**Mobile robot arm for bottle sampling**

**Who needs it and why**
- An integrator is equipping a bottling plant whose staff carry sample bottles from the filling lines to the laboratory all day.
- It needs a seven-axis robot arm on an omnidirectional, battery-driven base that drives up to a machine, serves it from the side and carries the samples away.
- Volume: 50 a year.

**Work**
- Payload 20 kg at the tool flange, gripper included.
- The flange reaches 550 mm beyond the base's long side, at any height from 1.0 to 1.3 m.
- Repeatability ±0.2 mm with the base standing.
- Supplied with a gripper for 0.5 l PET bottles (64 mm across, 200 mm tall, 28 mm at the neck). At least six ride on board, upright.
- Tool holes to ISO 9409-1-63-4-M6.

**Travel**
- Forward, sideways and turning on the spot, at 0.8 m/s or more.
- At most 1,000 mm wide, turning within a 1,500 mm circle with the arm drawn in.
- At most 650 kg, for the goods lift.
- Concrete floor, up to 10 mm out of plane under the wheels, with 5 mm steps at joints.
- When parked, it stands without outriggers with the loaded arm stretched any way, with a tipping factor of 1.5.

**Power**
- 48 V system; four hours at 1,000 W; recharged within eight hours.
- One person can change the batteries on the shop floor.

**Site and safety**
- Indoors, 10 to 35 °C. Drinks get spilled on top and must not reach the electrics.
- Emergency stop to ISO 13850 on the base and on the hand-held control, for arm and wheels together.

**Maker**
- A machine builder with sheet-metal, machining, welding and paint shops, and suppliers of castings, forgings, mouldings, extrusions, printed parts and circuit boards.

**Design reasoning**

## What the brief loads

The worst pose is the arm stretched level. With 490 mm from shoulder to elbow, 420 mm to the wrist and 180 mm to the flange, 20 kg gives 20 × 9.81 × 1.09 = 214 N m at the shoulder. The arm beyond it, an estimated 60 kg centred 0.4 m out, adds 235 N m.

Energy is 1,000 W × 4 h = 4.0 kWh. A 5 mm step asks each wheel for its load times a 37 mm lever: at the average load, 1,430 N × 0.037 m = 53 N m.

## Choices that set the layout

| Question | Taken | Weighed, and why it loses |
|---|---|---|
| Moving sideways | Four Mecanum wheels | Four steered wheels need eight motors and drives instead of four; two driven wheels with castors cannot go sideways |
| Uneven floor | Rear axle rocks ±1° | A rigid frame lifts a wheel, and Mecanum steering needs all four; springs would let the base sway under the arm |
| Batteries | Four LiFePO4 blocks, 48 kg | Lead used to half its charge needs 8 kWh, about 230 kg at 35 Wh/kg, and breaks the 650 kg limit |
| Place of the arm | 280 mm from the middle | In the middle, at most 385 mm of deck stays clear at one end; now it is 595 mm, for bottles and cable entry |
| Arm joints | Hollow drives, cables inside | Motors beside the joints leave cable loops to catch on machines |

## A base that keeps four wheels down

A welded tub, 520 mm wide, hangs between the wheels. Its underside is 40 mm above the floor. The front gearboxes bolt to its 9.53 mm side plates, the rear ones to a rocker pivoted 120 mm above the floor. One degree across the 700 mm track takes up 700 × tan 1° = 12.2 mm.

Posts and rails of 50.8 mm square tube carry a 19.05 mm arm plate. The arm stands on it by four M12 screws on a 240 mm square, with two dowels.

Each 280 mm wheel has seven rollers at 45°. Each roller is two halves beside a central spoke, so both ends of its axle stay inside the wheel's round. The price is a dip of about 140 × (1 − cos 3.6°) = 0.3 mm as each spoke passes.

The motor gives 2.4 N m. Through 40:1 the drive is rated at 90 N m, peak 250. At 3,000 rpm the wheel turns at 75 rpm, which is 1.1 m/s.

## Seven joints from three drive sizes

Each drive lines up a strain-wave reducer, frameless motor, brake and encoder round an open bore. The crossed-roller bearing in the reducer carries the next link.

| Axes | Needed, level and stretched | Lasting / peak, N m | Limited by |
|---|---|---|---|
| S | turning only, on a level floor | 523 / 1,070 | reducer |
| L | 214 + 235 = 449 | 523 / 1,070 | reducer |
| E, U | 118 + 64 = 182 | 178 / 459 | reducer |
| R, B | 35 + about 7 = 42 | 87 / 204 | reducer |
| T | 24, for a load 120 mm off axis | 48 / 127 | motor (lasting), reducer (peak) |

E and U are 2% over their lasting rating when the full load is held out level with its centre at the flange, and 15% over with its centre 120 mm beyond: 141 + 64 = 205 N m. The rating is for 2,000 rpm; the reducer allows an average of 281 N m at a shorter life. The motor lastingly gives 0.75 × 2.9 × 120 = 261 N m, so E and U can hold the full 20 kg. Always loaded with 205 N m, the reducer would last (178 / 205)³ = 0.65 of its rated life; bottles weigh far less than 20 kg. The brakes hold easily: 5 N m × 120 = 600 N m at the elbow.

## Pieces and processes at 50 a year

| Pieces | Material | Process and what it asks |
|---|---|---|
| Tub, plates, shelf, rocker, battery drawer | S235 | Laser-cut, some bent, welded; bores that must line up are made after welding |
| Posts and rails; rim | S235 tube | Sawn; bent |
| Shell panels | DC01 | Laser-cut, bent or rolled |
| Deck, lid, bottle tray | 5052-H32 | Laser-cut; tray bent |
| Wheel hubs, spokes | S355 | Turned and milled; laser-cut and faced; welded |
| Roller axles, drive shafts | 42CrMo4 | Turned, ground on the seats |
| Roller cores, treads | 6061-T6, TPU | Turned with locking grooves; moulded on |
| Arm base, S link | Cast iron, ductile iron | Sand-cast; draft, cored rooms, stock on seats |
| Other links, all covers | A356 | Sand-cast; a pattern suits 50 a year, a die does not |
| Drive frames, guide bushes, gripper adapter | 6061-T6 | Turned |
| Tool flange | C45 | Turned, drilled |
| Encoder caps | PA12 | Sintered, without tooling |

The S link is iron because it lies below the shoulder: its mass loads no pitch joint, and iron is over twice as stiff as aluminium.

The edges of all laser-cut pieces are brushed to a radius of about 0.5 mm before bending and welding, as raw ones would cut the hands that reach for bottles and batteries.

Reducers, motors, brakes, bearings, wheel gearboxes, gripper, arm controller, pendant, slides and most electrics are bought.

## Bottles, spills and batteries

The deck lid has seven 66 mm holes over a tray. A bottle has 1 mm of play all round and stands 127 mm proud, so the gripper reaches its neck. The tray drains through a hose to below the tub. Foam strips fill the gaps round deck, lid and arm plate.

The batteries ride in a drawer between the wheels of one side. Its slides run out 3 × 235 = 705 mm, which brings the last battery 39 mm past the shell. The loaded drawer, an estimated 74 kg, weighs 726 N; the slides take 1,300 N a pair. Each battery weighs 12 kg, a load for one person.

## Wires through turning joints

The arm's harness runs through all seven bores, 40.6, 27.9 and 18.4 mm wide at the narrowest, as loose greased wires tied once in each link, so each wire twists by itself. A guard tube keeps them off the spinning shaft. Power and signal cables enter the arm's base through a connector plate.

In the base, an inverter feeds the arm controller at 200 V. Full wheel power is allowed only while the arm rests. A two-channel safety relay brakes arm and wheels, then removes the wheels' torque a second later.

## Building and servicing it

1. Brush the cut edges round, then weld and coat the chassis, rocker, drawer and shell. Gauges hold the slide rails and the bulkhead meanwhile.
2. Hang the rocker; fit slides, wheel drives, wheels and electrics.
3. Lower the shell and deck.
4. Build the drives on the bench, then the arm from base to flange, and thread the harness.
5. Fit covers, cables and lid, load the drawn-out drawer, and hang the side panels.

The side panels unhook after three screws each, so controller, inverter and fuses come out with the arm in place.

## Check against the brief

| Target | Verdict |
|---|---|
| 20 kg payload | Met on paper, at a shorter life of E and U: at full level stretch they are over their lasting rating, by 2% with the load's centre at the flange and 15% with it 120 mm beyond, but 205 N m is within the reducer's average of 281 and the motor's 261; L then needs 237 + 235 = 472 of 523 N m, under a tenth to spare on an estimated arm, whose weight has to be worked out piece by piece; the other axes stay within their ratings |
| 550 mm beyond the side | Met with the tool pointing outward: 640 mm at the worst height, 1.3 m. Missed with it pointing straight down, as over an upright bottle: about 405 mm there. To ask the buyer: must it reach 550 mm that way too? That takes √(988² + 341²) − 910 = 135 mm more arm, and loads the shoulder more |
| ±0.2 mm | To be tested, as the urethane rollers give under the base and the wheel gearboxes have play between brake and wheel; what both add up to at the flange has to be worked out first |
| Gripper; six bottles | Met: the jaws close on a 28 mm neck; seven places |
| Tool holes | Met; the standard's 80 mm outer pilot is absent, so tools must centre in the 40 mm recess |
| 0.8 m/s forward, sideways and turning | Met on paper: 1.1 m/s forward, and 1.1 × 0.67 / (0.40 + 0.35) = 0.98 m/s at the shell's corners when turning; sideways to be tested |
| 1,000 mm wide, 1,500 mm circle | Met without the scanners: 875 and 1,343 mm; to be checked with them |
| 650 kg | Met: 566 kg, estimated |
| 10 mm out of plane | Met: 12.2 mm |
| 5 mm steps | 53 N m on average and about 62 at the front wheels, which carry more of the arm, of 90 N m; to be tested |
| Tipping factor 1.5 | About 3.3 at worst, with the load's centre 120 mm beyond the flange, over the line from a front wheel to the rear axle's pivot: 443 × 0.16 + 60 × 0.27 = 87 kg m against 20 × 0.94 + 60 × 0.13 = 26.6; to be tested |
| 48 V; four hours at 1,000 W | Met when new: four 12.8 V batteries in series; 4.0 of 5.12 kWh before losses |
| Eight-hour charge | Met with a separate 15 A charger, which is not part of this design: 100 Ah / 15 A = 6.7 h |
| Battery change by one person | Met: 12 kg each, lifted out of the drawer |
| 10 to 35 °C | To be tested, with the fan in the end panel running |
| Spills | To be tested; the foam strips are squeezed by 30%, from 5 to 3.5 mm |
| Emergency stop | Circuit provided; to be tested. The red buttons sit on a white panel and a pale grey pendant, and both need the standard's yellow background |

Trade-offs, and what they still need:
- The wheel brakes can give 4 × 2.5 × 40 / 0.14 = 2,860 N, or 4.9 m/s². That is close to tipping a stretched arm, so it travels with the arm drawn in. A two-channel safety switch that the arm closes when drawn in must enforce this, by keeping the wheels' torque off until then. Its place, and the pose that closes it, have to be worked out.
- With drawer and arm out on the same side, one front wheel keeps an estimated 160 N. The arm should be folded first. If that wheel does lift, the base rocks by 2° at most, onto the rocker's stop, and then stands with a factor of 3.2 over the two wheels on that side: (566 − 60 − 74) × 0.35 = 151 kg m against 74 × 0.37 + 20 × 0.86 + 60 × 0.05 = 48.
- There is no scanner or bumper. Safety scanners must watch all sides, and stop wheels and arm when someone comes near. The wheels fill the corners under the shell, and outside it the turning circle leaves (1,500 − 1,343) / 2 = 78 mm, so the scanners' places and fields have to be worked out.
- The drive frames need several set-ups each, and one lead runs close to a cut edge of the shelf and needs a sleeve.

Not yet in the model that follows:
- Holding up its release: scanners, the arm's safety switch, both stop buttons' yellow rings, and the lead's sleeve.
- Holding up only the patterns for the arm's castings and the choice of reducers for L, E and U: the buyer's answer on reach.

design.py (build123d, millimetres) builds the pieces and their assembly, and ends with product, the parts list, where each made piece names the folder of its shop programs. Its other words: bodies: what moves as one, the first standing still; joins: how the copies of a body hold; joints: a tree, each at 0 in the pose drawn; stops: copies that meet at the end of a range; couples: gears, screws, belts and cables; rolls: how it runs on the floor; order: each copy with the way it comes from, and how far; show: about six seconds of the product at work; along: threaded on before the wire is fixed; yearly: how many are made in a year; spec: the ratings, loads, sizes and flows of such a product; drives: what moves each axis; tools: tool points with their payload; harnesses: wires and cables with their ends, holds and runs, cut to length. Part 1 of 5:

FILE: design.py
"""Seven-axis 20 kg arm on a battery-driven Mecanum platform."""

import functools
import math
from collections import defaultdict
from dataclasses import dataclass, replace
from typing import NamedTuple

from build123d import *


# ---------------------------------------------------------------- arm
SHOULDER_HEIGHT, UPPER_ARM, FOREARM, WRIST = 410, 490, 420, 180
POSE = {"S": 0, "L": 24.5, "E": 0, "U": 65.5, "R": 0, "B": 50, "T": 0}  # degrees from upright
TRAVEL = {"S": 180, "L": 110, "E": 170, "U": 130, "R": 180, "B": 110, "T": 180}
SPEED = {"S": 130, "L": 130, "E": 170, "U": 170, "R": 200, "B": 200, "T": 400}
PILOT = 3  # depth of the register between an actuator and a link
PILOT_PLAY, SPIGOT_PLAY, RELIEF = 0.06, 0.15, 0.3
GEAR_PLAY, WAVE_PLAY, END_FLOAT = 0.02, 0.01, 0.1  # of a reducer in its frame, of its wave generator on the shaft, and of the shaft between its bearings
AXLE_PRESS, RING_PRESS, CORD_STRETCH, BOND_PLAY = 0.04, 0.02, 0.3, 0.05
DRAFT = math.tan(math.radians(1.5))
BOLT_ANGLES = range(15, 360, 30)
ROLL_BOLT_ANGLES = range(45, 330, 30)  # the cable way takes the place of two screws
KEEPER_ANGLES, WAVE_ANGLES, BRAKE_ANGLES, CAP_ANGLES = (0, 180), range(45, 360, 90), (10, 130, 250), (175, 355)
OUTPUT_DOWEL_ANGLE, FRAME_DOWEL_ANGLE = 180, 90
BOARD_ANGLE, MOTOR_PLUG_ANGLE, BRAKE_PLUG_ANGLE = 72, 320, 288
STATOR_PIN, STATOR_PIN_IN, STATOR_PIN_ANGLE = (4, 12), 15, MOTOR_PLUG_ANGLE - 150  # a round key between frame and stack, behind a tooth
MARK_W, MARK_L, MARK_DEPTH, MARK_ANGLE = 3.175, 15, 1.2, 270  # two marks meet at each joint's zero
# Thickness, DIN 471 groove's diameter and width, and band: a circlip on the rollers' axles, lugless spiral rings behind the thin-section bearings
CIRCLIPS = {25: (1.2, 23.9, 1.3, 3), 35: (1.5, 33, 1.6, 3.3), 45: (1.75, 42.5, 1.85, 4), 60: (2, 57, 2.15, 5.1)}
BUSH_CORD, GEAR_CORD, CORD_DEPTH, CORD_ROOM = 1, 1.5, 0.72, 1.4  # O-rings, and the depth and width of their grooves in cords


@dataclass(frozen=True)
class Actuator:
    """A hollow joint drive. Its output face is z = 0, and depths count backward from there"""

    name: str
    gear_size: int
    frame_d: float
    frame_l: float
    gear_d: float
    gear_l: float
    gear_seat: float  # depth of the face under the through screws
    fixed_pcd: float
    fixed_screw: tuple
    output_d: float
    output_pcd: float
    output_screw: tuple
    web: float  # of the link on the output
    dowel: float
    spline_d: float
    wave_l: float
    wave_web: float
    wave_pcd: float
    wave_screw: tuple
    flange_l: float
    shaft_d: float
    shaft_bore: float
    bearings: tuple  # name, bore and outside of the front and of the rear one
    bearing_w: float
    seal: tuple  # bore, outside, width; between the reducer and the motor
    nose_seal: tuple  # between the reducer and the hollow of the shaft
    stator_d: float
    gap_d: float
    stack: float
    brake_d: float
    brake_l: float
    brake_screw: tuple
    tube_d: float
    motor_nm: float
    brake_nm: float
    grams: tuple  # reducer, stator, rotor, brake

    @property
    def front_bearing(self):
        return self.wave_l + self.flange_l + 1

    @property
    def rear_bearing(self):
        return self.front_bearing + self.bearing_w + self.seal[2] + 2

    @property
    def seal_back(self):
        return self.rear_bearing - 1.5

    @property
    def motor_front(self):
        return self.rear_bearing + self.bearing_w

    @property
    def stack_front(self):
        return (self.motor_front + self.frame_l - self.stack) / 2

    @property
    def journals(self):
        return [bore + 0.01 for _, bore, _ in self.bearings]  # k5

    @property
    def wave_bore(self):
        return self.nose_seal[0] + 1

    @property
    def bush_ring(self):
        return self.spline_d + 1.5

    @property
    def pin_pcd(self):
        return self.stator_d + STATOR_PIN[0] / 2

    @property
    def flats_front(self):
        return self.frame_l + 2

    @property
    def brake_back(self):
        return self.frame_l + self.brake_l

    @property
    def brake_pcd(self):
        return (self.stator_d + self.brake_d) / 2

    @property
    def plug_pcd(self):
        return (self.stator_d + self.gap_d) / 2

    @property
    def spigot_d(self):
        return self.frame_d - 10


LARGE = Actuator("Large", 45, frame_d=204, frame_l=96, gear_d=190, gear_l=50, gear_seat=12, fixed_pcd=178, fixed_screw=(6, 95), output_d=155, output_pcd=140,
                 output_screw=(8, 25), web=12, dowel=6, spline_d=114, wave_l=20, wave_web=4, wave_pcd=73, wave_screw=(4, 10), flange_l=7, shaft_d=60, shaft_bore=50,
                 bearings=(("6813", 65, 85), ("6812", 60, 78)), bearing_w=10, seal=(62, 80, 8), nose_seal=(55, 63, 5),
                 stator_d=146, gap_d=104, stack=24, brake_d=162, brake_l=24, brake_screw=(4, 25), tube_d=47.625,
                 motor_nm=6.8, brake_nm=12, grams=(7400, 2200, 950, 3100))
MEDIUM = Actuator("Medium", 32, frame_d=166, frame_l=74, gear_d=142, gear_l=38, gear_seat=10, fixed_pcd=132, fixed_screw=(5, 75), output_d=112, output_pcd=100,
                  output_screw=(6, 20), web=10, dowel=5, spline_d=81, wave_l=16, wave_web=4, wave_pcd=56, wave_screw=(3, 8), flange_l=6, shaft_d=45, shaft_bore=37,
                  bearings=(("6810", 50, 65), ("6809", 45, 58)), bearing_w=7, seal=(47, 58, 6), nose_seal=(42, 52, 4),
                  stator_d=106, gap_d=74, stack=18, brake_d=120, brake_l=18, brake_screw=(3, 20), tube_d=34.925,
                  motor_nm=2.9, brake_nm=5, grams=(3100, 900, 380, 1300))
SMALL = Actuator("Small", 25, frame_d=130, frame_l=56, gear_d=110, gear_l=28, gear_seat=9, fixed_pcd=102, fixed_screw=(4, 55), output_d=87, output_pcd=77,
                 output_screw=(5, 16), web=7, dowel=4, spline_d=63, wave_l=10, wave_web=3, wave_pcd=46, wave_screw=(3, 8), flange_l=5, shaft_d=35, shaft_bore=27.5,
                 bearings=(("6808", 40, 52), ("6807", 35, 47)), bearing_w=7, seal=(37, 47, 4), nose_seal=(32, 42, 4),
                 stator_d=78, gap_d=56, stack=12, brake_d=92, brake_l=14, brake_screw=(3, 16), tube_d=25.4,
                 motor_nm=1.3, brake_nm=2, grams=(1400, 340, 160, 560))
AIR_GAP, NOSE_GAP, SEAT_RELIEF, TUBE_WALL = 0.4, 1, 0.5, 1.2
BUSH_T, BUSH_BOSS, BUSH_OVER, BUSH_PLAY = 2, 6, 5, 0.1  # the guide bush stands BUSH_OVER wider than the splines
CAP_H, CAP_WALL, CAP_BOSS, CAP_EAR = 11.5, 2, 3, 3
BOARD_POST, BOARD_T, BOARD_OUT, BOARD_SCREW_X = 2, 1.6, 12, 24  # the encoder board's screws stand BOARD_OUT outside the shaft
ENCODER_BOARD = [(-30, -9), (30, -9), (30, 1), (17, 9.5), (-17, 9.5), (-30, 1)]
ENCODER_PLUG_Y, POLE_RING, POLES = 5.5, (1.2, 7.2), 16  # the ring's faces behind the brake; it has as many poles as the rotor


@dataclass(frozen=True)
class Link:
    """A casting between a pitch axis (its Y) and a roll axis (its X), with one ear on +Y that a cover closes."""

    pitch: Actuator
    roll: Actuator
    holds_frames: bool  # it carries two frames, else it is bolted to two outputs
    ear_r: float
    ear_seat: float  # y of the pitch actuator's face
    rim: float  # y of the cover's face
    roll_seat: float  # x of the roll actuator's face
    collar_r: float
    neck_end: float
    neck_w: float  # half width under the cover
    waist_r: float
    cover_end: float
    dome: float
    wall: float
    back: tuple  # (x, y) along the side away from the cover
    tie: tuple  # x, y and slope of the harness at the tie bar
    screws_x: tuple
    cheeks: tuple = ()  # x, radius and half the gap of two ribs that stiffen a shallow neck
    plugs_x: tuple = ()  # of the plugs in the key ways, from the cover's side round to the back
    skirt: float = 0

    @property
    def ear_face(self):
        return self.ear_seat - PILOT

    @property
    def roll_face(self):
        return self.roll_seat + PILOT + self.skirt

    def flange(self, a, bore):
        """Register, bore and thickness of the flange that meets actuator a."""
        return (a.spigot_d, a.brake_d + 2, 2 * a.fixed_screw[0] + 8) if self.holds_frames else (a.output_d, bore, a.web + 2)

    @property
    def ear_flange(self):
        return self.flange(self.pitch, self.pitch.shaft_bore + 4)

    @property
    def roll_flange(self):
        return self.flange(self.roll, round(0.6 * self.roll.output_d))  # passes the cutter that faces the screws' seat from behind


OFFSET = {LARGE: 60, MEDIUM: 45, SMALL: 36}  # a pitch joint's output face from the arm's middle plane
S_OUTPUT, E_OUTPUT, R_OUTPUT, FLANGE_T = 196, 262, 268, 12  # roll outputs from the foot, the shoulder and the elbow
S_LINK = Link(LARGE, LARGE, False, ear_r=105, ear_seat=OFFSET[LARGE], rim=85, roll_seat=SHOULDER_HEIGHT - S_OUTPUT, collar_r=108, neck_end=196, neck_w=87, waist_r=50,
              cover_end=158, dome=45, wall=9, back=((107, 59), (114, 50), (120, 28), (130, 6), (142, -14), (147, -45), (151, -82), (162, -102), (180, -106)),
              tie=(128, 78, 55), screws_x=(78, 132), cheeks=(105, 50, 50), plugs_x=(118, 138, 148, 150, 152))
L_LINK = Link(LARGE, MEDIUM, True, ear_r=105, ear_seat=LARGE.frame_l - OFFSET[LARGE], rim=98, roll_seat=E_OUTPUT - MEDIUM.frame_l, collar_r=85, neck_end=182, neck_w=62, waist_r=130,
              cover_end=179, dome=30, wall=9, back=((107, 35), (111, 20), (116, -15), (124, -50), (139, -74), (160, -82)), tie=(95, 84, 40), screws_x=(95, 152),
              cheeks=(108, 56, 38))
E_LINK = Link(MEDIUM, MEDIUM, False, ear_r=89, ear_seat=OFFSET[MEDIUM], rim=84, roll_seat=UPPER_ARM - E_OUTPUT, collar_r=91, neck_end=208, neck_w=72, waist_r=220,
              cover_end=190, dome=26, wall=8, back=((91, 44), (112, 42), (129, 29), (139, 0), (146, -35), (156, -68), (174, -86)), tie=(122, 70, 28), screws_x=(100, 164),
              cheeks=(102, 100, 33), plugs_x=(131, 140, 146, 150, 152), skirt=10)
U_LINK = Link(MEDIUM, SMALL, True, ear_r=89, ear_seat=MEDIUM.frame_l - OFFSET[MEDIUM], rim=70, roll_seat=R_OUTPUT - SMALL.frame_l, collar_r=68, neck_end=207, neck_w=55, waist_r=340,
              cover_end=204, dome=38, wall=8, back=((91, 28), (118, 24), (140, 7), (155, -22), (167, -50), (185, -64)), tie=(92, 72, 32), screws_x=(66, 140),
              cheeks=(108, 130, 34))
R_LINK = Link(SMALL, SMALL, False, ear_r=66, ear_seat=OFFSET[SMALL], rim=62, roll_seat=FOREARM - R_OUTPUT, collar_r=66, neck_end=140, neck_w=49, waist_r=170,
              cover_end=128, dome=25, wall=6, back=((68, 35), (86, 33), (102, 23), (113, 0), (120, -33), (128, -56)), tie=(93, 55, 40), screws_x=(50, 108),
              cheeks=(80, 70, 26), plugs_x=(105, 115, 119, 122, 124))
B_LINK = Link(SMALL, SMALL, True, ear_r=66, ear_seat=SMALL.frame_l - OFFSET[SMALL], rim=68, roll_seat=WRIST - FLANGE_T - SMALL.frame_l, collar_r=66, neck_end=107, neck_w=52, waist_r=60,
              cover_end=104, dome=22, wall=6, back=((67.5, 19), (70, 5), (75.5, -25), (80, -49), (89, -61)), tie=(52, 62, 20), screws_x=(46, 84))
COVER_STEP, COVER_SEAT, COVER_SCREW_IN, COVER_NOTCH = 1.5, 4, 5, 9.5
COVER_WALL, COVER_BOSS, GASKET_T, GASKET_SET = 4, 7, 1, 0.85
COVER_SCREW_ANGLES = (100, 150)
PLUG_L, PLUG_WALL, PLUG_SQUEEZE = 5, 2, 0.3
BACK_FACE = 6  # width of the cut that seats the screws behind a roll flange
TIE_BAR_D, TIE_TONGUE, TIE_GAP, BASE_TIE = 6, 24, 8, (92, 31)

FOOT, FOOT_T, FOOT_BOLTS, FOOT_DOWELS = 280, 20, 240, [(-60, 131), (60, -131)]
FOOT_WAIST, FOOT_BLEND = (96, 11), 6  # length and depth of the recess between the feet on each side; the blend into the pedestal
BASE_H, BASE_W, BASE_CORNER, BASE_WALL = S_OUTPUT - LARGE.frame_l, 252, 66, 9
BOX_X, BOX_W, BOX_H = (134, 210), 256, 168  # the connector box
LUG = (-152, 110, 84)  # the lifting lug's end, width and height
BASE_FLANGE_D, BASE_FLANGE_T, BASE_PCD, BASE_ANGLES = 244, 26, 226, [11.25 + 22.5 * k for k in range(16)]
WINDOW, PLATE, PLATE_T, PLATE_Z = (170, 90), (206, 126), 4.76, 84
PLATE_EARTH, SHELF_EARTH, INVERTER_EARTH, EARTH_COLLAR = (-73, -20), (330, 325), (175, 0), 4
BACKUP, BACKUP_Y, BACKUP_SCREWS = (22, 44, 34), 10, [(0, -32), (0, 32)]  # the encoder battery's holder, between the sockets
SOCKET_PITCH, SOCKET_CUT, SOCKET_SCREWS = 84, (36, 65), (32, 83)  # two size 10B bulkhead housings

FLANGE_D, FLANGE_BOSS, FLANGE_BORE = 128, 92, 31.5
TOOL_PCD, TOOL_RECESS, TOOL_ANGLES, TOOL_DOWEL_ANGLE = 63, 40, range(0, 360, 90), 45  # holes and recess of ISO 9409-1-63-4-M6, without its 80 mm outer pilot
ADAPTER_D, ADAPTER_T, ADAPTER_BORE = 120, 14, 27
GRIPPER, GRIPPER_SCREWS = (150, 70, 64), (50, 86)
GRIPPER_COVER, GRIPPER_COVER_AT = (26, 26, 2), (51, 28)
JAW, JAW_X, JAW_SCREW_X, JAW_STROKE = (36, 26, 6), 26, (-1, 11), 26
FINGER = [(-10, 0), (18, 0), (18, 20), (0, 50), (-10, 50)]
FINGER_W, PAD = 30, (2, 26, 22)
BOTTLE_AT, BOTTLE_L, BOTTLE_D = 112, 200, 64

# ---------------------------------------------------------------- platform
LENGTH, WIDTH, RIM_Z, SKIRT_Z, CORNER_R = 1115, 875, 760, 320, 92
SKIN, SEAM_X, SEAM_GAP, SKIN_FLANGE = 2.28, (-460, 260), 0.7, 54
PANEL_X, PANEL_L, PANEL_SCREW_X, PANEL_SCREW_IN = sum(SEAM_X) / 2, SEAM_X[1] - SEAM_X[0] - 2 * SEAM_GAP, (-135, 0, 135), 42
HOOK_X, HOOK, HOOK_T, PRONG = (-300, 300), (20, 50), 4.76, (5, 10)
RIM_TUBE = (25.4, 50.8, 1.6)
DECK_Z, DECK_T, DECK_SPLIT = 715, 4.76, 170
DECK_GAP, DECK_SEAL, SEAL_WASHER = 3.5, 5, (5.3, 12, 1)  # a sponge strip on every edge of the deck and its lid is squeezed into the gap
ARM_X, ARM_PLATE, ARM_PLATE_T = -280, (360, 290), 19.05  # the plate runs on under the connector box, and is its floor
FRAME_TOP = DECK_Z - DECK_T
MOUNT_Z = FRAME_TOP + ARM_PLATE_T
TUB_L, TUB_W, TUB_Z, TUB_T, TUB_R, SIDE_T = 1095, 520, 40, 6.35, 12.7, 9.53
TUB_FLOOR = TUB_Z + TUB_T
SHELF_T, SHELF_INSET, HATCH = 6.35, 5, (1082, 414)
SHELF_Z = SKIRT_Z + SKIN + SHELF_T
TUBE, TUBE_T = 50.8, 5
RAIL_Y, RAIL_L = (TUB_W - TUBE) / 2, 1030
POST_X, CROSS_X = (ARM_X - 75, ARM_X + 75, 470), (ARM_X - 75, ARM_X + 75, 40)
GUSSET_T, GUSSET_SCREWS = 4.76, [(48, 16), (16, 48)]  # from the centre of a corner
PANEL_SCREWS = [(PANEL_X + x, s * (WIDTH / 2 - PANEL_SCREW_IN)) for x in PANEL_SCREW_X for s in (-1, 1)]
DECK_SCREW_X, LID_SCREW_X = (-505, -100, 140), (200, 490)
NEST_AT, NEST_PITCH, NEST_D = (352, 70), 108, 66
TRAY, TRAY_T, TRAY_LIP, TRAY_END_IN = (300, 274, 70), 1.9, 22, 4
DRAIN_AT, DRAIN_D, DRAIN_L, DRAIN_BORE, HOSE_D = (480, 185), 16, 30, 6, 12  # the tray drains through a hose to under the tub
ENTRY_AT, ENTRY, ENTRY_CUT, ENTRY_SCREWS = (118, 60), (84, 150, 16), (56, 112), (56, 132)  # the cut-out passes the cables' hoods
DECK_CABLES = {"power": (-40, 18), "signal": (10, 12), "pendant": (44, 7)}  # place in the cable entry, and diameter

WHEEL_R, WHEELBASE, TRACK = 140, 800, 700
ROLLERS, ROLLER_ORBIT, ROLLER_START, ROLLER_END = 7, 107, 11, 78
WHEEL_PHASE = {(-1, -1): 13, (1, -1): 7, (-1, 1): 13, (1, 1): 13}  # of the first spoke, from level
HUB_D, HUB_FLAT, HUB_BACK, HUB_WEB, HUB_FACE, HUB_POCKET = 143, 64, -28, (15, 27), 32, 100
WHEEL_PCD, WHEEL_ANGLES, WHEEL_PILOT, DISC_D, DISC_T = 46, range(0, 360, 45), 25, 88, 6
PULLER_PCD, PULLER_ANGLES = 103, range(45, 360, 90)  # four tapped holes round the disc
SPOKE_T, SPOKE_W, AXLE_D, AXLE_FILLET = 19.05, 54, 25, 1.5
SPOKE_FACED = 18.8  # the rolled plate is faced on the circlip's side, so that the axle's groove always stands clear
INNER_BEARING, OUTER_BEARING = (20, 42, 12, 14.5), (10, 30, 14, 52)  # bore, outside, width, place on the axle
TIP_RING, FLANGE_NUT = (20, 6), (17.9, 1.2, 8, 3)  # bore and width of the pale ring in a roller's tip; DIN 6926 M8: flange, its edge, height and collar
CASE_R, CASE_DEPTH, CASE_FLANGE, MOTOR_OFFSET = 60, 70, (82, 10), 90
MOTOR, MOTOR_L, MOTOR_PILOT, MOTOR_PCD = 80, 165, 70, 90
# The rear axle rocks about the platform's length, so that all four wheels bear on a floor that is up to 12 mm out of plane
ROCK, PIVOT_Z, PIVOT_D, PIVOT_PLAY = 1, 120, 16, 0.5
PIVOT_BUSH, BEAM, ROCKER_FRONT = (18, 12, 24, 1), (12.7, 80), 318  # the bush's outside, length, flange and its thickness; a beam's thickness and height
PIVOT_GAP = PIVOT_BUSH[3] + PIVOT_PLAY
ROCKER_BACK, BULKHEAD_X, BULKHEAD = TUB_L / 2 - TUB_T - PIVOT_GAP, ROCKER_FRONT - PIVOT_GAP, (62, 135)  # the bulkhead's flange and height
BATTERY, BATTERY_GAP, BATTERY_PAD = (306, 173, 211), 4.8, (100, 40, 5)  # group 27; four stand round a block in a drawer
PACK, PAN_T, PAN_BEND, PAN_RELIEF = BATTERY[0] + BATTERY[1] + BATTERY_GAP, 3.04, 5, 4
PAN_H, PAN_BACK, PAN_WINDOW, PAN_WINDOWS = 254, 45, (170, 110), [(-110, 105), (110, 105)]  # heights of its sides and its back
PAN_W, PAN_FRONT = PACK + 2 * (PAN_T + PAN_BEND), PACK / 2 + BATTERY_GAP
PACK_Y, PAN_Z = TUB_W / 2 - PAN_FRONT, TUB_FLOOR + 5
BATTERY_Z, CLAMP, ROD_X = PAN_Z + PAN_T, (190, 6.35), 45
# The drawer hangs on two slides of four members, above the wheels' middles; their three stages bring the last battery out past the skirt
SLIDE, SLIDE_GAP, SLIDE_STAGE, SLIDE_Z = (490, 80, 8.5), 0.5, 235, 266
SLIDE_SCREWS = [(x, y) for x in (-200, 0, 200) for y in (-28, 28)]
SLIDE_X = PAN_W / 2 + 4 * SLIDE[2] + 3 * SLIDE_GAP
DOORWAY, DOOR, DOOR_WAIST, DOOR_HEAD = (PAN_W + 6, 310), (548, 315), 512, (630, 276)  # width and top, but for the head its width and underside; the door passes between the wheels of the far side
DOOR_SCREWS, DOOR_VENT_Z, HANDLE, HANDLE_Z = [(-303, 292), (303, 292)], 278, (160, 45, 12), 235
COUPLER, COUPLER_AT, COUPLER_PINS = (56, 56, 33), (POST_X[1], -135), (8, 17, 25)  # the drawer's socket, from the pack's middle; its pins' diameter, pitch and height
COUPLER_SCREW_Z = (345, 385)  # of the plug that meets it, on a post
VEHICLE_BOARD, VEHICLE_BOARD_AT, VEHICLE_BOARD_SCREWS, SPACER_H = (110, 70), (350, -325), (100, 60), 10
VEHICLE_PLUGS = {"J1": (-47, -1), "J2": (-40, 26), "J3": (35, -10), "J4": (8, 26), "J5": (30, 26), "J6": (-22, 26)}
PENDANT, PENDANT_AT = (169, 314, 50), (-322, 297, 80)


class Unit(NamedTuple):
    """A bought box that is screwed down through an ear along each side that faces y"""

    size: tuple
    at: tuple
    screw_x: tuple

    @property
    def screws(self):
        return [(x, s * (self.size[1] / 2 + 8)) for x in self.screw_x for s in (-1, 1)]


EAR_T, TIE_MOUNT = 3, (25, 6)
CONTROLLER = Unit((420, 470, 200), (38, 0), (-180, 180))
INVERTER = Unit((400, 100, 220), (50, 325), (-170, 170))
FUSE = Unit((80, 76, 30), (-50, -180), (0,))  # on the batteries' clamp, from the pack's middle
CONTACTOR = Unit((80, 56, 60), (-190, -325), (0,))
PRECHARGE = Unit((70, 30, 28), (-105, -392), (-15,))
DISTRIBUTOR = Unit((200, 80, 50), (45, -325), (-80, 80))
CONVERTER = Unit((90, 64, 34), (210, -325), (0,))
DIODE = Unit((100, 24, 26), (195, -403), (-20,))
SAFETY_RELAY = Unit((100, 24, 110), (350, -398), (-30, 30))
DRIVE = Unit((140, 110, 45), (440, 85), (-50, 50))
SHELF_UNITS = {"Arm controller": CONTROLLER, "Inverter": INVERTER, "Contactor": CONTACTOR, "Precharge relay": PRECHARGE, "Distribution box": DISTRIBUTOR,
               "Converter": CONVERTER, "Charge diode": DIODE, "Safety relay": SAFETY_RELAY}
CONTROLS_Z, PANEL_HOLE = 590, 22.5  # on the far end panel
CONTROLS = {"Stop button": (-20, 0), "Key switch": (-85, 0), "Start button": (-150, 0), "Release button": (-85, -70), "Charge socket": (-150, -70)}
FAN, FAN_Y, FAN_SCREWS, LOUVRE = (120, 38), 110, 105, (6, 10)  # width and pitch of the slots for air

PITCH = {2.5: 0.45, 3: 0.5, 4: 0.7, 5: 0.8, 6: 1, 8: 1.25, 12: 1.75}
TAP_DRILL = {2.5: 2.05, 3: 2.5, 4: 3.3, 5: 4.2, 6: 5, 8: 6.8, 12: 10.2}
CLEAR = {2.5: 2.9, 3: 3.4, 4: 4.5, 5: 5.5, 6: 6.6, 8: 9, 12: 14}
HEAD = {2.5: (4.5, 2), 3: (5.5, 2.5), 4: (7, 3), 5: (8.5, 4), 6: (10, 5), 8: (13, 6), 12: (18, 10)}  # ISO 4762: across, key
UP, DOWN = (0, 0, 1), (0, 0, -1)
ON_FLOOR = (Align.CENTER, Align.CENTER, Align.MIN)
HANGING = (Align.CENTER, Align.CENTER, Align.MAX)


# ================================================================ features
class Holes(NamedTuple):
    """Like holes, from the points at which the tool enters. kind: drill, flat (a counterbore), ream or tap."""

    name: str
    at: list
    along: tuple
    d: float
    depth: float
    kind: str = "drill"
    blind: bool = False


def polar(pcd, angle):
    return pcd / 2 * math.cos(math.radians(angle)), pcd / 2 * math.sin(math.radians(angle))


def bolt_circle(pcd, angles, z, plane=Plane.XY):
    return [tuple(plane.from_local_coords((*polar(pcd, a), z))) for a in angles]


def corners(length, width):
    return [(x * length / 2, y * width / 2) for x in (-1, 1) for y in (-1, 1)]


def at_height(points, z):
    return [(x, y, z) for x, y in points]


def contour(*points):
    """A closed half section as (radius, z), from (diameter, z) or (diameter, z, chamfer)."""
    plain, out = [Vector(p[0] / 2, p[1]) for p in points], []
    for k, (p, here) in enumerate(zip(points, plain)):
        beside = (plain[k - 1], plain[(k + 1) % len(plain)])
        out += [here + (other - here).normalized() * p[2] for other in beside] if len(p) > 2 else [here]
    return [(v.X, v.Y) for v in out]


def outline(points, plane=Plane.XY):
    with BuildSketch(plane) as sketch:
        with BuildLine():
            Polyline(*points, close=True)
        make_face()
    return sketch.sketch


def turn(section, mode=Mode.ADD):
    revolve(outline(section, Plane.XZ), Axis.Z, mode=mode)


def turned(section):
    with BuildPart() as part:
        turn(section)
    return part.part


def ring(bore, outside, z0, z1, mode=Mode.ADD):
    turn(contour((bore, z0), (outside, z0), (outside, z1), (bore, z1)), mode)


def drill(*patterns):
    for h in patterns:
        steps = [(0, 0), (h.d, 0), (h.d, h.depth), (0, h.depth)]
        if h.blind and h.kind == "drill":
            steps[3] = (0, h.depth + 0.3 * h.d)
        elif h.blind:
            core, more = (TAP_DRILL[h.d], 2 * PITCH[h.d]) if h.kind == "tap" else (h.d - 0.2, 0.5)
            steps[3:] = [(core, h.depth), (core, h.depth + more), (0, h.depth + more + 0.3 * core)]
        tool = turned(contour(*steps))
        with Locations(*[Plane(p, z_dir=h.along) for p in h.at]):
            add(tool, mode=Mode.SUBTRACT)


def zero_mark(d, angle, face):
    """A flute in a drum of diameter d, that runs back from the plane of its end face."""
    with Locations(face.location * Rot(0, 0, angle) * Pos(d / 2 + MARK_W / 2 - MARK_DEPTH, 0, 1)):
        Cylinder(MARK_W / 2, MARK_L + 1, align=HANGING, mode=Mode.SUBTRACT)


def cord_groove(bore, cord, z, into):
    """The groove for an O-ring in the face z, cut up (1) or down (-1). The ring is stretched onto its inner wall, so that it stays in while the part is fitted."""
    ring(bore + CORD_STRETCH, bore + CORD_STRETCH + 2 * CORD_ROOM * cord, z, z + into * CORD_DEPTH * cord, Mode.SUBTRACT)


def clip_groove(d, z):
    """Root, outside and both flanks of the groove for a circlip that bears on the underside of z."""
    _, root, width, _ = CIRCLIPS[d]
    return root, d + 1, z - width, z


def threads(patterns):
    return [{"male": False, "d": h.d, "pitch": PITCH[h.d], "from": list(p), "to": list(Vector(p) + Vector(h.along) * h.depth)} for h in patterns if h.kind == "tap" for p in h.at]


def beyond(way, at, draft=0.0):
    """All that lies past a face square to way, which leans back by draft on both sides of the parting z = 0."""
    far = 400
    face = [(at - draft * far, -far), *([(at, 0)] if draft else []), (at - draft * far, far), (at + far, far), (at + far, -far)]
    with BuildPart() as part:
        extrude(outline(face, Plane((0, 0, 0), way, Vector(way).cross(Vector(UP)))), far, both=True)
    return part.part


# ================================================================ links and covers
def across(y):
    """The plane of a link's side at y: its x is the link's X, its y the link's -Z."""
    return Plane((0, y, 0), (1, 0, 0), (0, 1, 0))


def along(x):
    return Plane((x, 0, 0), (0, 1, 0), (1, 0, 0))


def pitch_plane(k):
    """The output face of a link's pitch actuator."""
    return Plane((0, k.ear_seat - k.pitch.frame_l, 0), (1, 0, 0), (0, -1, 0)) if k.holds_frames else across(k.ear_seat)


def roll_plane(k):
    return along(k.roll_seat + k.roll.frame_l) if k.holds_frames else Plane((k.roll_seat, 0, 0), (0, 1, 0), (-1, 0, 0))


def waist(k):
    """The x at which the cover's outline leaves the ear, and that at which it runs straight."""
    r = k.ear_r - COVER_STEP
    straight = math.sqrt((r + k.waist_r) ** 2 - (k.neck_w + k.waist_r) ** 2)
    return straight * r / (r + k.waist_r), straight


def half_width(k, x, inset=0.0):
    return k.neck_w + k.waist_r - math.sqrt((k.waist_r + inset) ** 2 - max(waist(k)[1] - x, 0) ** 2)


def stations(points, count=30):
    """Evenly spaced points and headings on a curve through the given points that never overshoots them."""
    points = [Vector(p) for p in points]
    steps = [(b - a).length for a, b in zip(points, points[1:])]
    rates = [(b - a).normalized() for a, b in zip(points, points[1:])]
    slopes = [rates[0], *(Vector(*(2 * p * q / (p + q) if p * q > 0 else 0 for p, q in zip(a, b))) for a, b in zip(rates, rates[1:])), rates[-1]]
    spots = []
    for i in range(count):
        s, n = i * sum(steps) / (count - 1), 0
        while n < len(steps) - 1 and s > steps[n]:
            s, n = s - steps[n], n + 1
        t, h = s / steps[n], steps[n]
        spots.append(points[n] * ((1 + 2 * t) * (1 - t) ** 2) + slopes[n] * (t * (1 - t) ** 2 * h) + points[n + 1] * (t * t * (3 - 2 * t)) + slopes[n + 1] * (t * t * (t - 1) * h))
    return [(p, (spots[min(i + 1, count - 1)] - spots[max(i - 1, 0)]).normalized()) for i, p in enumerate(spots)]


@functools.cache
def neck(k, wall=0):
    """The body that flows from the ear into the barrel, flat toward the cover; with wall, the room inside it."""
    barrel, first, top, sections = k.collar_r - 2, k.back[0][1], k.rim + 8, []
    for p, heading in stations([(waist(k)[0], first), *k.back, (k.neck_end + 8, -barrel)]):
        swell = (barrel - k.neck_w) * (first - p.Y) / (first + barrel)
        x, back = p.X - heading.Y * wall, p.Y + heading.X * wall
        widest, edge = back + (k.rim - back) * (barrel - wall) / (barrel - wall + k.rim), half_width(k, x, wall)
        side = [(widest + (back - widest) * math.cos(t), (edge + swell) * math.sin(t)) for t in (math.radians(a) for a in (22, 45, 68, 90))]
        side += [(widest + (k.rim - widest) * t, edge + swell * (1 - t * t)) for t in (0.35, 0.7, (top - widest) / (k.rim - widest))]
        points = [Vector(x, y, z) for y, z in [*[(y, -z) for y, z in reversed(side)], (back, 0), *side]]
        sections.append(Wire([Edge.make_spline(points, parameters=list(range(len(points)))), Edge.make_line(points[-1], points[0])]))
    if wall:
        sections += [sections[-1].moved(Location((step, 0, 0))) for step in (8, 16)]
    return Solid.make_loft(sections)


def cover_screws(k):
    """x and z of a cover's screws."""
    side = [polar(2 * (k.ear_r - COVER_STEP - COVER_SCREW_IN), a) for a in COVER_SCREW_ANGLES] + [(x, half_width(k, x, COVER_SCREW_IN)) for x in k.screws_x]
    return [(round(x, 1), round(s * z, 1)) for x, z in side for s in (1, -1)]


def tie_bar():
    """A bar across a cored room, with a tongue that lies under the harness; the tie goes round both at the origin."""
    with BuildPart() as part:
        with Locations((TIE_TONGUE / 2, -TIE_GAP)):
            Cylinder(TIE_BAR_D / 2 + 1, 300)
        with Locations((0, -TIE_GAP)):
            Cylinder(TIE_BAR_D / 2, TIE_TONGUE, rotation=(0, 90, 0))
    return part.part


def link_body(k, stock=0):
    """A link's outside; with stock, as it leaves the sand."""
    draft = DRAFT if stock else 0
    with BuildPart() as part:
        add(neck(k))
        add(beyond((1, 0, 0), k.neck_end, DRAFT), mode=Mode.SUBTRACT)
        with Locations(across(k.ear_face - 10)):
            Cylinder(k.ear_r, k.rim - k.ear_face + 24, align=ON_FLOOR, rotation=(0, 0, 180))
        add(beyond((0, 1, 0), k.rim + stock, draft), mode=Mode.SUBTRACT)
        if k.cover_end + 4 < k.neck_end:  # the cover's face stands proud of the cast skin
            add(beyond((0, 1, 0), k.rim - 1, DRAFT) & beyond((-1, 0, 0), -k.neck_end - 9) & beyond((1, 0, 0), k.cover_end + 3, DRAFT), mode=Mode.SUBTRACT)
        add(beyond((0, -1, 0), stock - k.ear_face, draft) & Solid.make_cylinder(k.ear_r + 0.5, 20, across(k.ear_face - 15)), mode=Mode.SUBTRACT)
        start = k.neck_end - 5
        revolve(outline([(start - 7, 0), (start - 7, k.collar_r - 32), (start, k.collar_r - 3), (start + 3, k.collar_r), (k.roll_face + 10, k.collar_r), (k.roll_face + 10, 0)]), Axis.X)
        add(beyond((1, 0, 0), k.roll_face + stock, draft), mode=Mode.SUBTRACT)
    return part.part


def key_way_d(a):
    return HEAD[a.output_screw[0]][0] + 1.5


def plug_places(k):
    """The outer end of each key way's plug, with its z pointing inward."""
    return [roll_plane(k).location * Pos(*polar(k.roll.output_pcd, angle), k.roll_seat - x) * Rot(180, 0, 0) for angle, x in zip(ROLL_BOLT_ANGLES, k.plugs_x + k.plugs_x[::-1])]


def link_room(k):
    """The cored room: under the cover, through the neck, to the roll flange."""
    floor = k.ear_seat + k.ear_flange[2]
    with BuildPart() as part:
        add(neck(k, k.wall))
        add(beyond((1, 0, 0), k.roll_seat - k.roll_flange[2]), mode=Mode.SUBTRACT)
        if not k.holds_frames:
            with Locations((k.cover_end - k.wall, k.rim - k.wall - 3, 0)):
                Box(200, 50, 300, align=(Align.MIN, Align.MIN, Align.CENTER), mode=Mode.SUBTRACT)
            inside, start = k.collar_r - k.wall - 5, k.neck_end - k.wall - 3
            revolve(outline([(start, inside), (start, 200), (start + 80, 200), (start + 80, inside)]), Axis.X, mode=Mode.SUBTRACT)
        with Locations(across(floor)):
            Cylinder(k.ear_r - k.wall, 100, align=HANGING, rotation=(0, 0, 180), mode=Mode.SUBTRACT)
            Cylinder(k.ear_r - k.wall, k.rim + 12 - floor, align=ON_FLOOR, rotation=(0, 0, 180))
        if k.cheeks:
            x, r, gap = k.cheeks
            with Locations(*[across(k.rim + 20).location * Pos(x, s * (gap + r)) for s in (-1, 1)]):
                Cylinder(r, 2 * k.rim + 20, align=HANGING, mode=Mode.SUBTRACT)
        if k.plugs_x:
            with Locations(*[place * Pos(0, 0, PLUG_L + 1) for place in plug_places(k)]):
                Cylinder(key_way_d(k.roll) / 2 + 3, 20, align=HANGING, mode=Mode.SUBTRACT)
        with Locations(*[across(k.rim - 16).shift_origin((x, k.rim - 16, z)) for x, z in cover_screws(k)]):
            Cylinder(5.5, 40, align=ON_FLOOR, mode=Mode.SUBTRACT)
        with Locations(Location((*k.tie[:2], 0), -k.tie[2])):
            add(tie_bar(), mode=Mode.SUBTRACT)
    return part.part


def link_holes(k):
    """A link's holes by the side from which they are made."""
    holes = {"cover": [Holes("cover screws", [(x, k.rim, z) for x, z in cover_screws(k)], (0, -1, 0), 4, 10, "tap", True)], "ear": [], "collar": [], "shoulder": []}
    for a, plane, side, far, angles in ((k.pitch, pitch_plane(k), "ear", "cover", BOLT_ANGLES), (k.roll, roll_plane(k), "collar", "shoulder", ROLL_BOLT_ANGLES)):
        out, back = tuple(plane.z_dir), tuple(-plane.z_dir)
        if k.holds_frames:
            d, length = a.fixed_screw
            holes[side] += [Holes("frame screws", bolt_circle(a.fixed_pcd, BOLT_ANGLES, -a.frame_l, plane), back, d, length + a.gear_seat - a.frame_l + 2, "tap", True),
                            Holes("dowel", bolt_circle(a.fixed_pcd, [FRAME_DOWEL_ANGLE], -a.frame_l, plane), back, a.dowel, a.dowel + 1, "ream", True)]
        else:
            d = a.output_screw[0]
            reach = 4 if far == "cover" else k.roll_seat - a.web - k.ear_r - 2
            holes[side] += [Holes("output screws", bolt_circle(a.output_pcd, angles, 0, plane), out, d + 0.6, a.web + 2),
                            Holes("dowel", bolt_circle(a.output_pcd, [OUTPUT_DOWEL_ANGLE], 0, plane), out, a.dowel, a.web + 2, "ream")]
            # The key reaches the roll flange's screws through plugged holes in the shoulder
            mouths = bolt_circle(a.output_pcd, angles, a.web + reach, plane)
            holes[far] += [Holes("spot faces", mouths, back, HEAD[d][0] + 1.5, reach, "flat") if far == "cover" else Holes("key ways", mouths, back, key_way_d(a), reach - BACK_FACE + 1, blind=True)]
    return holes


def bush_seat(a):
    """Diameter and depth of the recess that holds an actuator's guide bush."""
    return a.spline_d + BUSH_OVER + PILOT_PLAY, BUSH_T + BUSH_PLAY


def link_marks(k):
    """The zero marks of a link that is bolted to two outputs: on its ear, and on its collar."""
    return [] if k.holds_frames else [(2 * k.ear_r, MARK_ANGLE, Plane((0, k.ear_face, 0), (1, 0, 0), (0, -1, 0))), (2 * k.collar_r, 0 if k is S_LINK else -MARK_ANGLE, along(k.roll_face))]


def link(k):
    with BuildPart() as part:
        add(link_body(k))
        add(link_room(k), mode=Mode.SUBTRACT)
        for a, (register, bore, thick), face in ((k.pitch, k.ear_flange, across(k.ear_face)), (k.roll, k.roll_flange, Plane((k.roll_seat + PILOT, 0, 0), z_dir=(-1, 0, 0)))):
            seat = turned(contour((0, 0), (register + 1, 0), (register, 0.5), (register, PILOT), (bore, PILOT), (bore, PILOT + thick + 1), (0, PILOT + thick + 1)))
            with Locations(face):
                add(seat, mode=Mode.SUBTRACT)
                if not k.holds_frames:
                    Cylinder(bush_seat(a)[0] / 2, PILOT + bush_seat(a)[1], align=ON_FLOOR, mode=Mode.SUBTRACT)
        if not k.holds_frames:
            with Locations(along(k.roll_seat - k.roll.web)):
                Cylinder(k.roll.output_d / 2 + 0.5, BACK_FACE, align=HANGING, mode=Mode.SUBTRACT)
        if k.skirt:
            with Locations(along(k.roll_face)):
                Cylinder(k.roll.frame_d / 2 + 1.5, k.skirt, align=HANGING, mode=Mode.SUBTRACT)
        for mark in link_marks(k):
            zero_mark(*mark)
        for patterns in link_holes(k).values():
            drill(*patterns)
    return part.part


def keyhole(k, inset, end, z):
    """A cover's outline, drawn in by inset."""
    leaves, straight = waist(k)
    r, w, corner = k.ear_r - COVER_STEP - inset, k.neck_w - inset, 0.2 * (k.neck_w - inset) + 3
    x = leaves * r / (k.ear_r - COVER_STEP)
    y = math.sqrt(r * r - x * x)
    with BuildSketch(Plane.XY.offset(z)) as sketch:
        with BuildLine():
            ThreePointArc((x, y), (-r, 0), (x, -y))
            RadiusArc((x, -y), (straight, -w), k.waist_r + inset)
            FilletPolyline((straight, -w), (end, -w), (end, w), (straight, w), radius=corner)
            RadiusArc((straight, w), (x, y), k.waist_r + inset)
        make_face()
    return sketch.sketch


def dome(k, wall=0, stock=0):
    crown, height = 0.74 * k.neck_w - wall, k.dome - wall
    levels = [(crown * (1 - math.cos(t)) + 2 * DRAFT * height * math.sin(t), height * math.sin(t)) for t in (math.radians(a) for a in range(0, 91, 15))]
    with BuildPart() as part:
        for sections in (levels, [(-2 * DRAFT * stock, -stock), levels[0]])[: 2 if stock else 1]:
            loft([keyhole(k, wall + inset, k.cover_end - wall - 0.45 * inset, z) for inset, z in sections])
    return part.part


def cover_room(k, stock=0):
    """The hollow of a cover, less a boss for each screw."""
    with BuildPart() as part:
        add(dome(k, COVER_WALL, stock))
        with Locations(*at_height(cover_screws(k), -5)):
            Cone(COVER_BOSS, COVER_BOSS + 2, 60, align=ON_FLOOR, mode=Mode.SUBTRACT)
    return part.part


def cover_notches(k):
    """A notch in the rim for each screw's head; its x points outward."""
    return [Location((x, y, 0), math.degrees(math.atan2(y, min(x, 0)))) for x, y in cover_screws(k)]


def cover_holes(k):
    return [Holes("screws", at_height(cover_screws(k), 0), UP, CLEAR[4], COVER_SEAT)]


def cover(k):
    with BuildPart() as part:
        add(dome(k))
        add(cover_room(k), mode=Mode.SUBTRACT)
        with BuildSketch(Plane.XY.offset(COVER_SEAT)):
            with Locations(*[notch * Pos(5, 0) for notch in cover_notches(k)]):
                SlotCenterToCenter(10, COVER_NOTCH)
        extrude(amount=k.dome, mode=Mode.SUBTRACT)
        drill(*cover_holes(k))
    return part.part


def gasket_flat(k):
    with BuildSketch() as opening:
        add(keyhole(k, COVER_WALL + 1, k.cover_end - COVER_WALL - 1, 0))
        with Locations(*cover_screws(k)):
            Circle(5, mode=Mode.SUBTRACT)
    with BuildSketch() as flat:
        add(keyhole(k, 0, k.cover_end, 0))
        add(opening.sketch, mode=Mode.SUBTRACT)
        with Locations(*cover_screws(k)):
            Circle(CLEAR[4] / 2, mode=Mode.SUBTRACT)
    return flat.sketch


def make_s_link():
    return link(S_LINK)


def make_s_cover():
    return cover(S_LINK)


def make_s_gasket():
    return plate(gasket_flat(S_LINK), GASKET_T)


def make_l_link():
    return link(L_LINK)


def make_l_cover():
    return cover(L_LINK)


def make_l_gasket():
    return plate(gasket_flat(L_LINK), GASKET_T)


def make_e_link():
    return link(E_LINK)


def make_e_cover():
    return cover(E_LINK)


def make_e_gasket():
    return plate(gasket_flat(E_LINK), GASKET_T)


def make_u_link():
    return link(U_LINK)


def make_u_cover():
    return cover(U_LINK)


def make_u_gasket():
    return plate(gasket_flat(U_LINK), GASKET_T)


def make_r_link():
    return link(R_LINK)


def make_r_cover():
    return cover(R_LINK)


def make_r_gasket():
    return plate(gasket_flat(R_LINK), GASKET_T)


def make_b_link():
    return link(B_LINK)


def make_b_cover():
    return cover(B_LINK)


def make_b_gasket():
    return plate(gasket_flat(B_LINK), GASKET_T)


# ================================================================ actuators
def frame_section(a, footed=False):
    """A frame as turned: reducer pocket, hub with a shoulder for each bearing and for the oil seal, stator bore."""
    (_, _, front_d), (_, _, rear_d) = a.bearings
    back, step, first, second = -a.frame_l, PILOT - a.frame_l + (0 if footed else RELIEF), -a.front_bearing - a.bearing_w, END_FLOAT - a.rear_bearing
    foot = [(a.frame_d, step + BASE_FLANGE_T), (BASE_FLANGE_D, step + BASE_FLANGE_T, 2), (BASE_FLANGE_D, step, 1)] if footed else [(a.frame_d, step, 1)]
    return contour((a.gear_d + GEAR_PLAY, -PILOT - 1, 1), (a.frame_d, -PILOT - 1, 1), *foot, (a.spigot_d - SPIGOT_PLAY, step), (a.spigot_d - SPIGOT_PLAY, back, 0.6),
                   (a.stator_d, back, 0.5), (a.stator_d, -a.stack_front), (a.stator_d - 3, -a.stack_front), (a.stator_d - 3, -a.motor_front),
                   (rear_d, -a.motor_front, 0.5), (rear_d, second), (rear_d - 4, second), (rear_d - 4, -a.seal_back), (a.seal[1], -a.seal_back), (a.seal[1], first, 0.4),
                   (front_d, first), (front_d, -a.front_bearing, 0.5), (a.gear_d + GEAR_PLAY, -a.front_bearing))


def frame_relief(a):
    """The diameters of a frame's hub and of the inner edge of the reducer's seat."""
    return a.bearings[0][2] + 7, a.output_d - 8


def frame_mark(a):
    return a.frame_d, MARK_ANGLE, Plane.XY.offset(-PILOT - 1)


def stator_pin_hole(a, stock=0):
    """It is reamed in the solid. The stator's bore then opens its side, and leaves it two thirds of the way round the pin."""
    return Holes("stator pin", bolt_circle(a.pin_pcd, [STATOR_PIN_ANGLE], -a.frame_l - stock), UP, STATOR_PIN[0], STATOR_PIN_IN + stock, "ream", True)


def frame_holes(a, footed=False):
    d = a.fixed_screw[0]
    seats = bolt_circle(a.fixed_pcd, BOLT_ANGLES, -a.gear_l)
    back = [Holes("brake screws", bolt_circle(a.brake_pcd, BRAKE_ANGLES, -a.frame_l), UP, a.brake_screw[0], 8, "tap", True),
            Holes("dowel", bolt_circle(a.fixed_pcd, [FRAME_DOWEL_ANGLE], -a.frame_l), UP, a.dowel + 0.2, a.dowel + 1, blind=True)]
    if footed:
        top = PILOT + BASE_FLANGE_T - a.frame_l
        front = [Holes("reducer screws", seats, DOWN, d, 14, "tap", True), Holes("counterbores", bolt_circle(BASE_PCD, BASE_ANGLES, top), DOWN, 14, 9, "flat")]
        return front, back + [Holes("foot screws", bolt_circle(BASE_PCD, BASE_ANGLES, PILOT - a.frame_l), UP, CLEAR[8], BASE_FLANGE_T - 9)]
    front = [Holes("keeper screws", bolt_circle(a.fixed_pcd, KEEPER_ANGLES, -a.gear_l), DOWN, 3, 10, "tap", True)]
    return front, back + [Holes("through screws", bolt_circle(a.fixed_pcd, BOLT_ANGLES, -a.frame_l), UP, CLEAR[d], a.frame_l - a.gear_l)]

def frame(a, footed=False):
    with BuildPart() as part:
        turn(frame_section(a, footed))
        ring(frame_relief(a)[0], a.gear_d + GEAR_PLAY, -a.gear_l, -a.front_bearing, Mode.SUBTRACT)
        ring(*frame_relief(a), -a.gear_l - SEAT_RELIEF, -a.gear_l, Mode.SUBTRACT)
        zero_mark(*frame_mark(a))
        drill(stator_pin_hole(a))
        for patterns in frame_holes(a, footed):
            drill(*patterns)
    return part.part


def shaft_section(a, stock=0):
    """Seal track, pilot and flange for the wave generator, then a step each for front bearing, seal, rear bearing, rotor, brake hub and pole ring; with stock, before it is ground."""
    flange, web, end, d = a.wave_pcd + 2.2 * a.wave_screw[0], a.wave_web - a.wave_l, -a.brake_back - 8, a.shaft_d
    nose, pilot, track, front, rear = (v + stock for v in (a.nose_seal[0], a.wave_bore - WAVE_PLAY, a.seal[0], *a.journals))
    shoulder, first = a.bearings[0][1] + 2.5, -a.front_bearing - a.bearing_w
    return contour((a.shaft_bore, -NOSE_GAP, 0.4), (nose, -NOSE_GAP, 0.5 + stock / 2), (nose, web + 0.5 - stock / 2), (pilot, web - stock / 2), (pilot, -a.wave_l), (flange, -a.wave_l, 0.3), (flange, 1 - a.front_bearing, 0.3),
                   (shoulder, 1 - a.front_bearing), (shoulder, -a.front_bearing), (front, -a.front_bearing), (front, first, 0.5 + stock / 2), (track, first), (track, -a.rear_bearing, 0.3 + stock / 2),
                   (rear, -a.rear_bearing), (rear, -a.stack_front + 0.5), (d - 1 - BOND_PLAY, -a.stack_front), (d - 1 - BOND_PLAY, -a.frame_l - 1), (d - 2 - PILOT_PLAY, -a.frame_l - 1.5),
                   (d - 2 - PILOT_PLAY, -a.brake_back - 0.5), (d - 3 - BOND_PLAY, -a.brake_back - 1), (d - 3 - BOND_PLAY, end, 0.5), (a.shaft_bore, end, 0.4))


def brake_flats(a, play=0.0):
    """The corners of the six flats on which the brake's disc slides."""
    return [polar((a.shaft_d - 3 + play) / math.cos(math.pi / 6), angle) for angle in range(0, 360, 60)]


def shaft_holes(a):
    return [Holes("wave generator screws", bolt_circle(a.wave_pcd, WAVE_ANGLES, -a.wave_l), DOWN, a.wave_screw[0], a.flange_l, "tap")]


def shaft(a):
    with BuildPart() as part:
        turn(shaft_section(a))
        ring(*clip_groove(a.shaft_d, -a.motor_front), Mode.SUBTRACT)
        with BuildSketch(Plane.XY.offset(-a.flats_front)):
            Circle(a.shaft_d)
            Polygon(*brake_flats(a), align=None, mode=Mode.SUBTRACT)
        extrude(amount=-a.brake_l, mode=Mode.SUBTRACT)
        drill(*shaft_holes(a))
    return part.part


def raceway(a, play):
    d, middle, half = a.output_d - PILOT_PLAY + play, -(a.gear_seat + a.gear_l - 4) / 2, a.gear_size / 12
    return [(d, middle + half + play / 2), (d + 2 * half + play, middle), (d, middle - half - play / 2)]


def flexspline(a):
    """The reducer's fixed part: the hat-shaped flexspline with the outer ring of its crossed-roller bearing."""
    bore, brim = a.output_d - PILOT_PLAY + 0.06, 3 - a.gear_l
    with BuildPart() as part:
        turn(contour((a.spline_d - 2, -1), (a.spline_d, -1), (a.spline_d, brim - 1), (bore - 12, brim - 1), (bore - 12, brim), (bore, brim), *raceway(a, 0.06)[::-1], (bore, -a.gear_seat),
                     (a.gear_d, -a.gear_seat, 0.3), (a.gear_d, -a.gear_l, 0.6), (bore - 8, -a.gear_l), (bore - 8, brim - 2), (a.spline_d - 2, brim - 2)))
        cord_groove(a.output_d, GEAR_CORD, -a.gear_l, 1)
        drill(Holes("through screws", bolt_circle(a.fixed_pcd, BOLT_ANGLES, -a.gear_seat), DOWN, CLEAR[a.fixed_screw[0]], a.gear_l),
              Holes("keeper screws", bolt_circle(a.fixed_pcd, KEEPER_ANGLES, -a.gear_seat), DOWN, CLEAR[3], a.gear_l))
    return part.part


def output_holes(a):
    d, length = a.output_screw
    return [Holes("output screws", bolt_circle(a.output_pcd, BOLT_ANGLES, 0), DOWN, d, length - a.web + 3, "tap"),
            Holes("dowel", bolt_circle(a.output_pcd, [OUTPUT_DOWEL_ANGLE], 0), DOWN, a.dowel + 0.2, a.dowel + 1)]


def circular_spline(a):
    """The reducer's output: the circular spline, which is also the inner ring of the crossed-roller bearing."""
    d = a.output_d - PILOT_PLAY
    with BuildPart() as part:
        turn(contour((a.spline_d + 0.2, 0), (d, 0, 0.6), *raceway(a, 0), (d, 4 - a.gear_l), (a.spline_d + 4, 4 - a.gear_l), (a.spline_d + 4, -a.wave_l), (a.spline_d + 0.2, -a.wave_l)))
        cord_groove(a.bush_ring, BUSH_CORD, 0, -1)
        drill(*output_holes(a))
    return part.part


def wave_generator(a):
    d, recess, web = a.spline_d - 2.2, a.nose_seal[1] + 6, a.wave_web - a.wave_l
    with BuildPart() as part:
        turn(contour((a.wave_bore, -a.wave_l, 0.5), (d, -a.wave_l), (d, -1), (recess, -1), (recess, web), (a.wave_bore, web)))
        drill(Holes("screws", bolt_circle(a.wave_pcd, WAVE_ANGLES, -a.wave_l), UP, CLEAR[a.wave_screw[0]], a.wave_web),
              Holes("counterbores", bolt_circle(a.wave_pcd, WAVE_ANGLES, -1), DOWN, HEAD[a.wave_screw[0]][0] + 1.5, -1 - web, "flat"))
    return part.part


def socket_post(pcd, angle, z0, z1, size, mouth):
    """A moulded post that ends in a keyed socket."""
    with Locations(Rot(0, 0, angle) * Pos(pcd / 2, 0, z1)):
        Box(*size, z0 - z1, align=ON_FLOOR)
        Box(*mouth, align=ON_FLOOR, mode=Mode.SUBTRACT)


def stator(a):
    """A stack with twelve tooth coils, and a terminal post that reaches through the brake."""
    coil = (a.stator_d - a.gap_d) / 2 - 4
    with BuildPart() as part:
        turn(contour((a.gap_d, -a.stack_front), (a.stator_d - 0.05, -a.stack_front, 0.5), (a.stator_d - 0.05, -a.stack_front - a.stack), (a.gap_d, -a.stack_front - a.stack)))
        with BuildSketch(Plane.XY.offset(-a.motor_front - 1)):
            with PolarLocations(a.plug_pcd / 2 - 1, 12, MOTOR_PLUG_ANGLE):
                RectangleRounded(coil, 0.24 * a.gap_d, 2)
        extrude(amount=a.motor_front + 2 - a.frame_l)
        socket_post(a.plug_pcd, MOTOR_PLUG_ANGLE, 2 - a.frame_l, -a.brake_back - 6, (8.6, 8.6), (7.1, 7.1, 6.2))
        drill(Holes("key notch", bolt_circle(a.pin_pcd, [STATOR_PIN_ANGLE], -a.stack_front), DOWN, STATOR_PIN[0] + 0.1, a.stack))
    return part.part


def rotor(a):
    bore, d, front = a.shaft_d - 1, a.gap_d - 2 * AIR_GAP, -a.stack_front
    return turned(contour((bore, front), (d, front, 0.5), (d, front - a.stack), (bore, front - a.stack)))


def board_place(a):
    """The encoder board lies on two posts of the brake core, with its sensors beside the pole ring."""
    return Rot(0, 0, BOARD_ANGLE - 90) * Pos(0, a.shaft_d / 2 + BOARD_OUT, -a.brake_back - BOARD_POST) * Rot(0, 180, 0)


def brake_holes(a):
    posts = [tuple((board_place(a) * Pos(s * BOARD_SCREW_X, 0)).position) for s in (-1, 1)]
    return [Holes("board screws", posts, UP, 2.5, 6, "tap"), Holes("cap screws", bolt_circle(a.brake_d - 11, CAP_ANGLES, -a.brake_back), UP, 3, 6.5, "tap")]
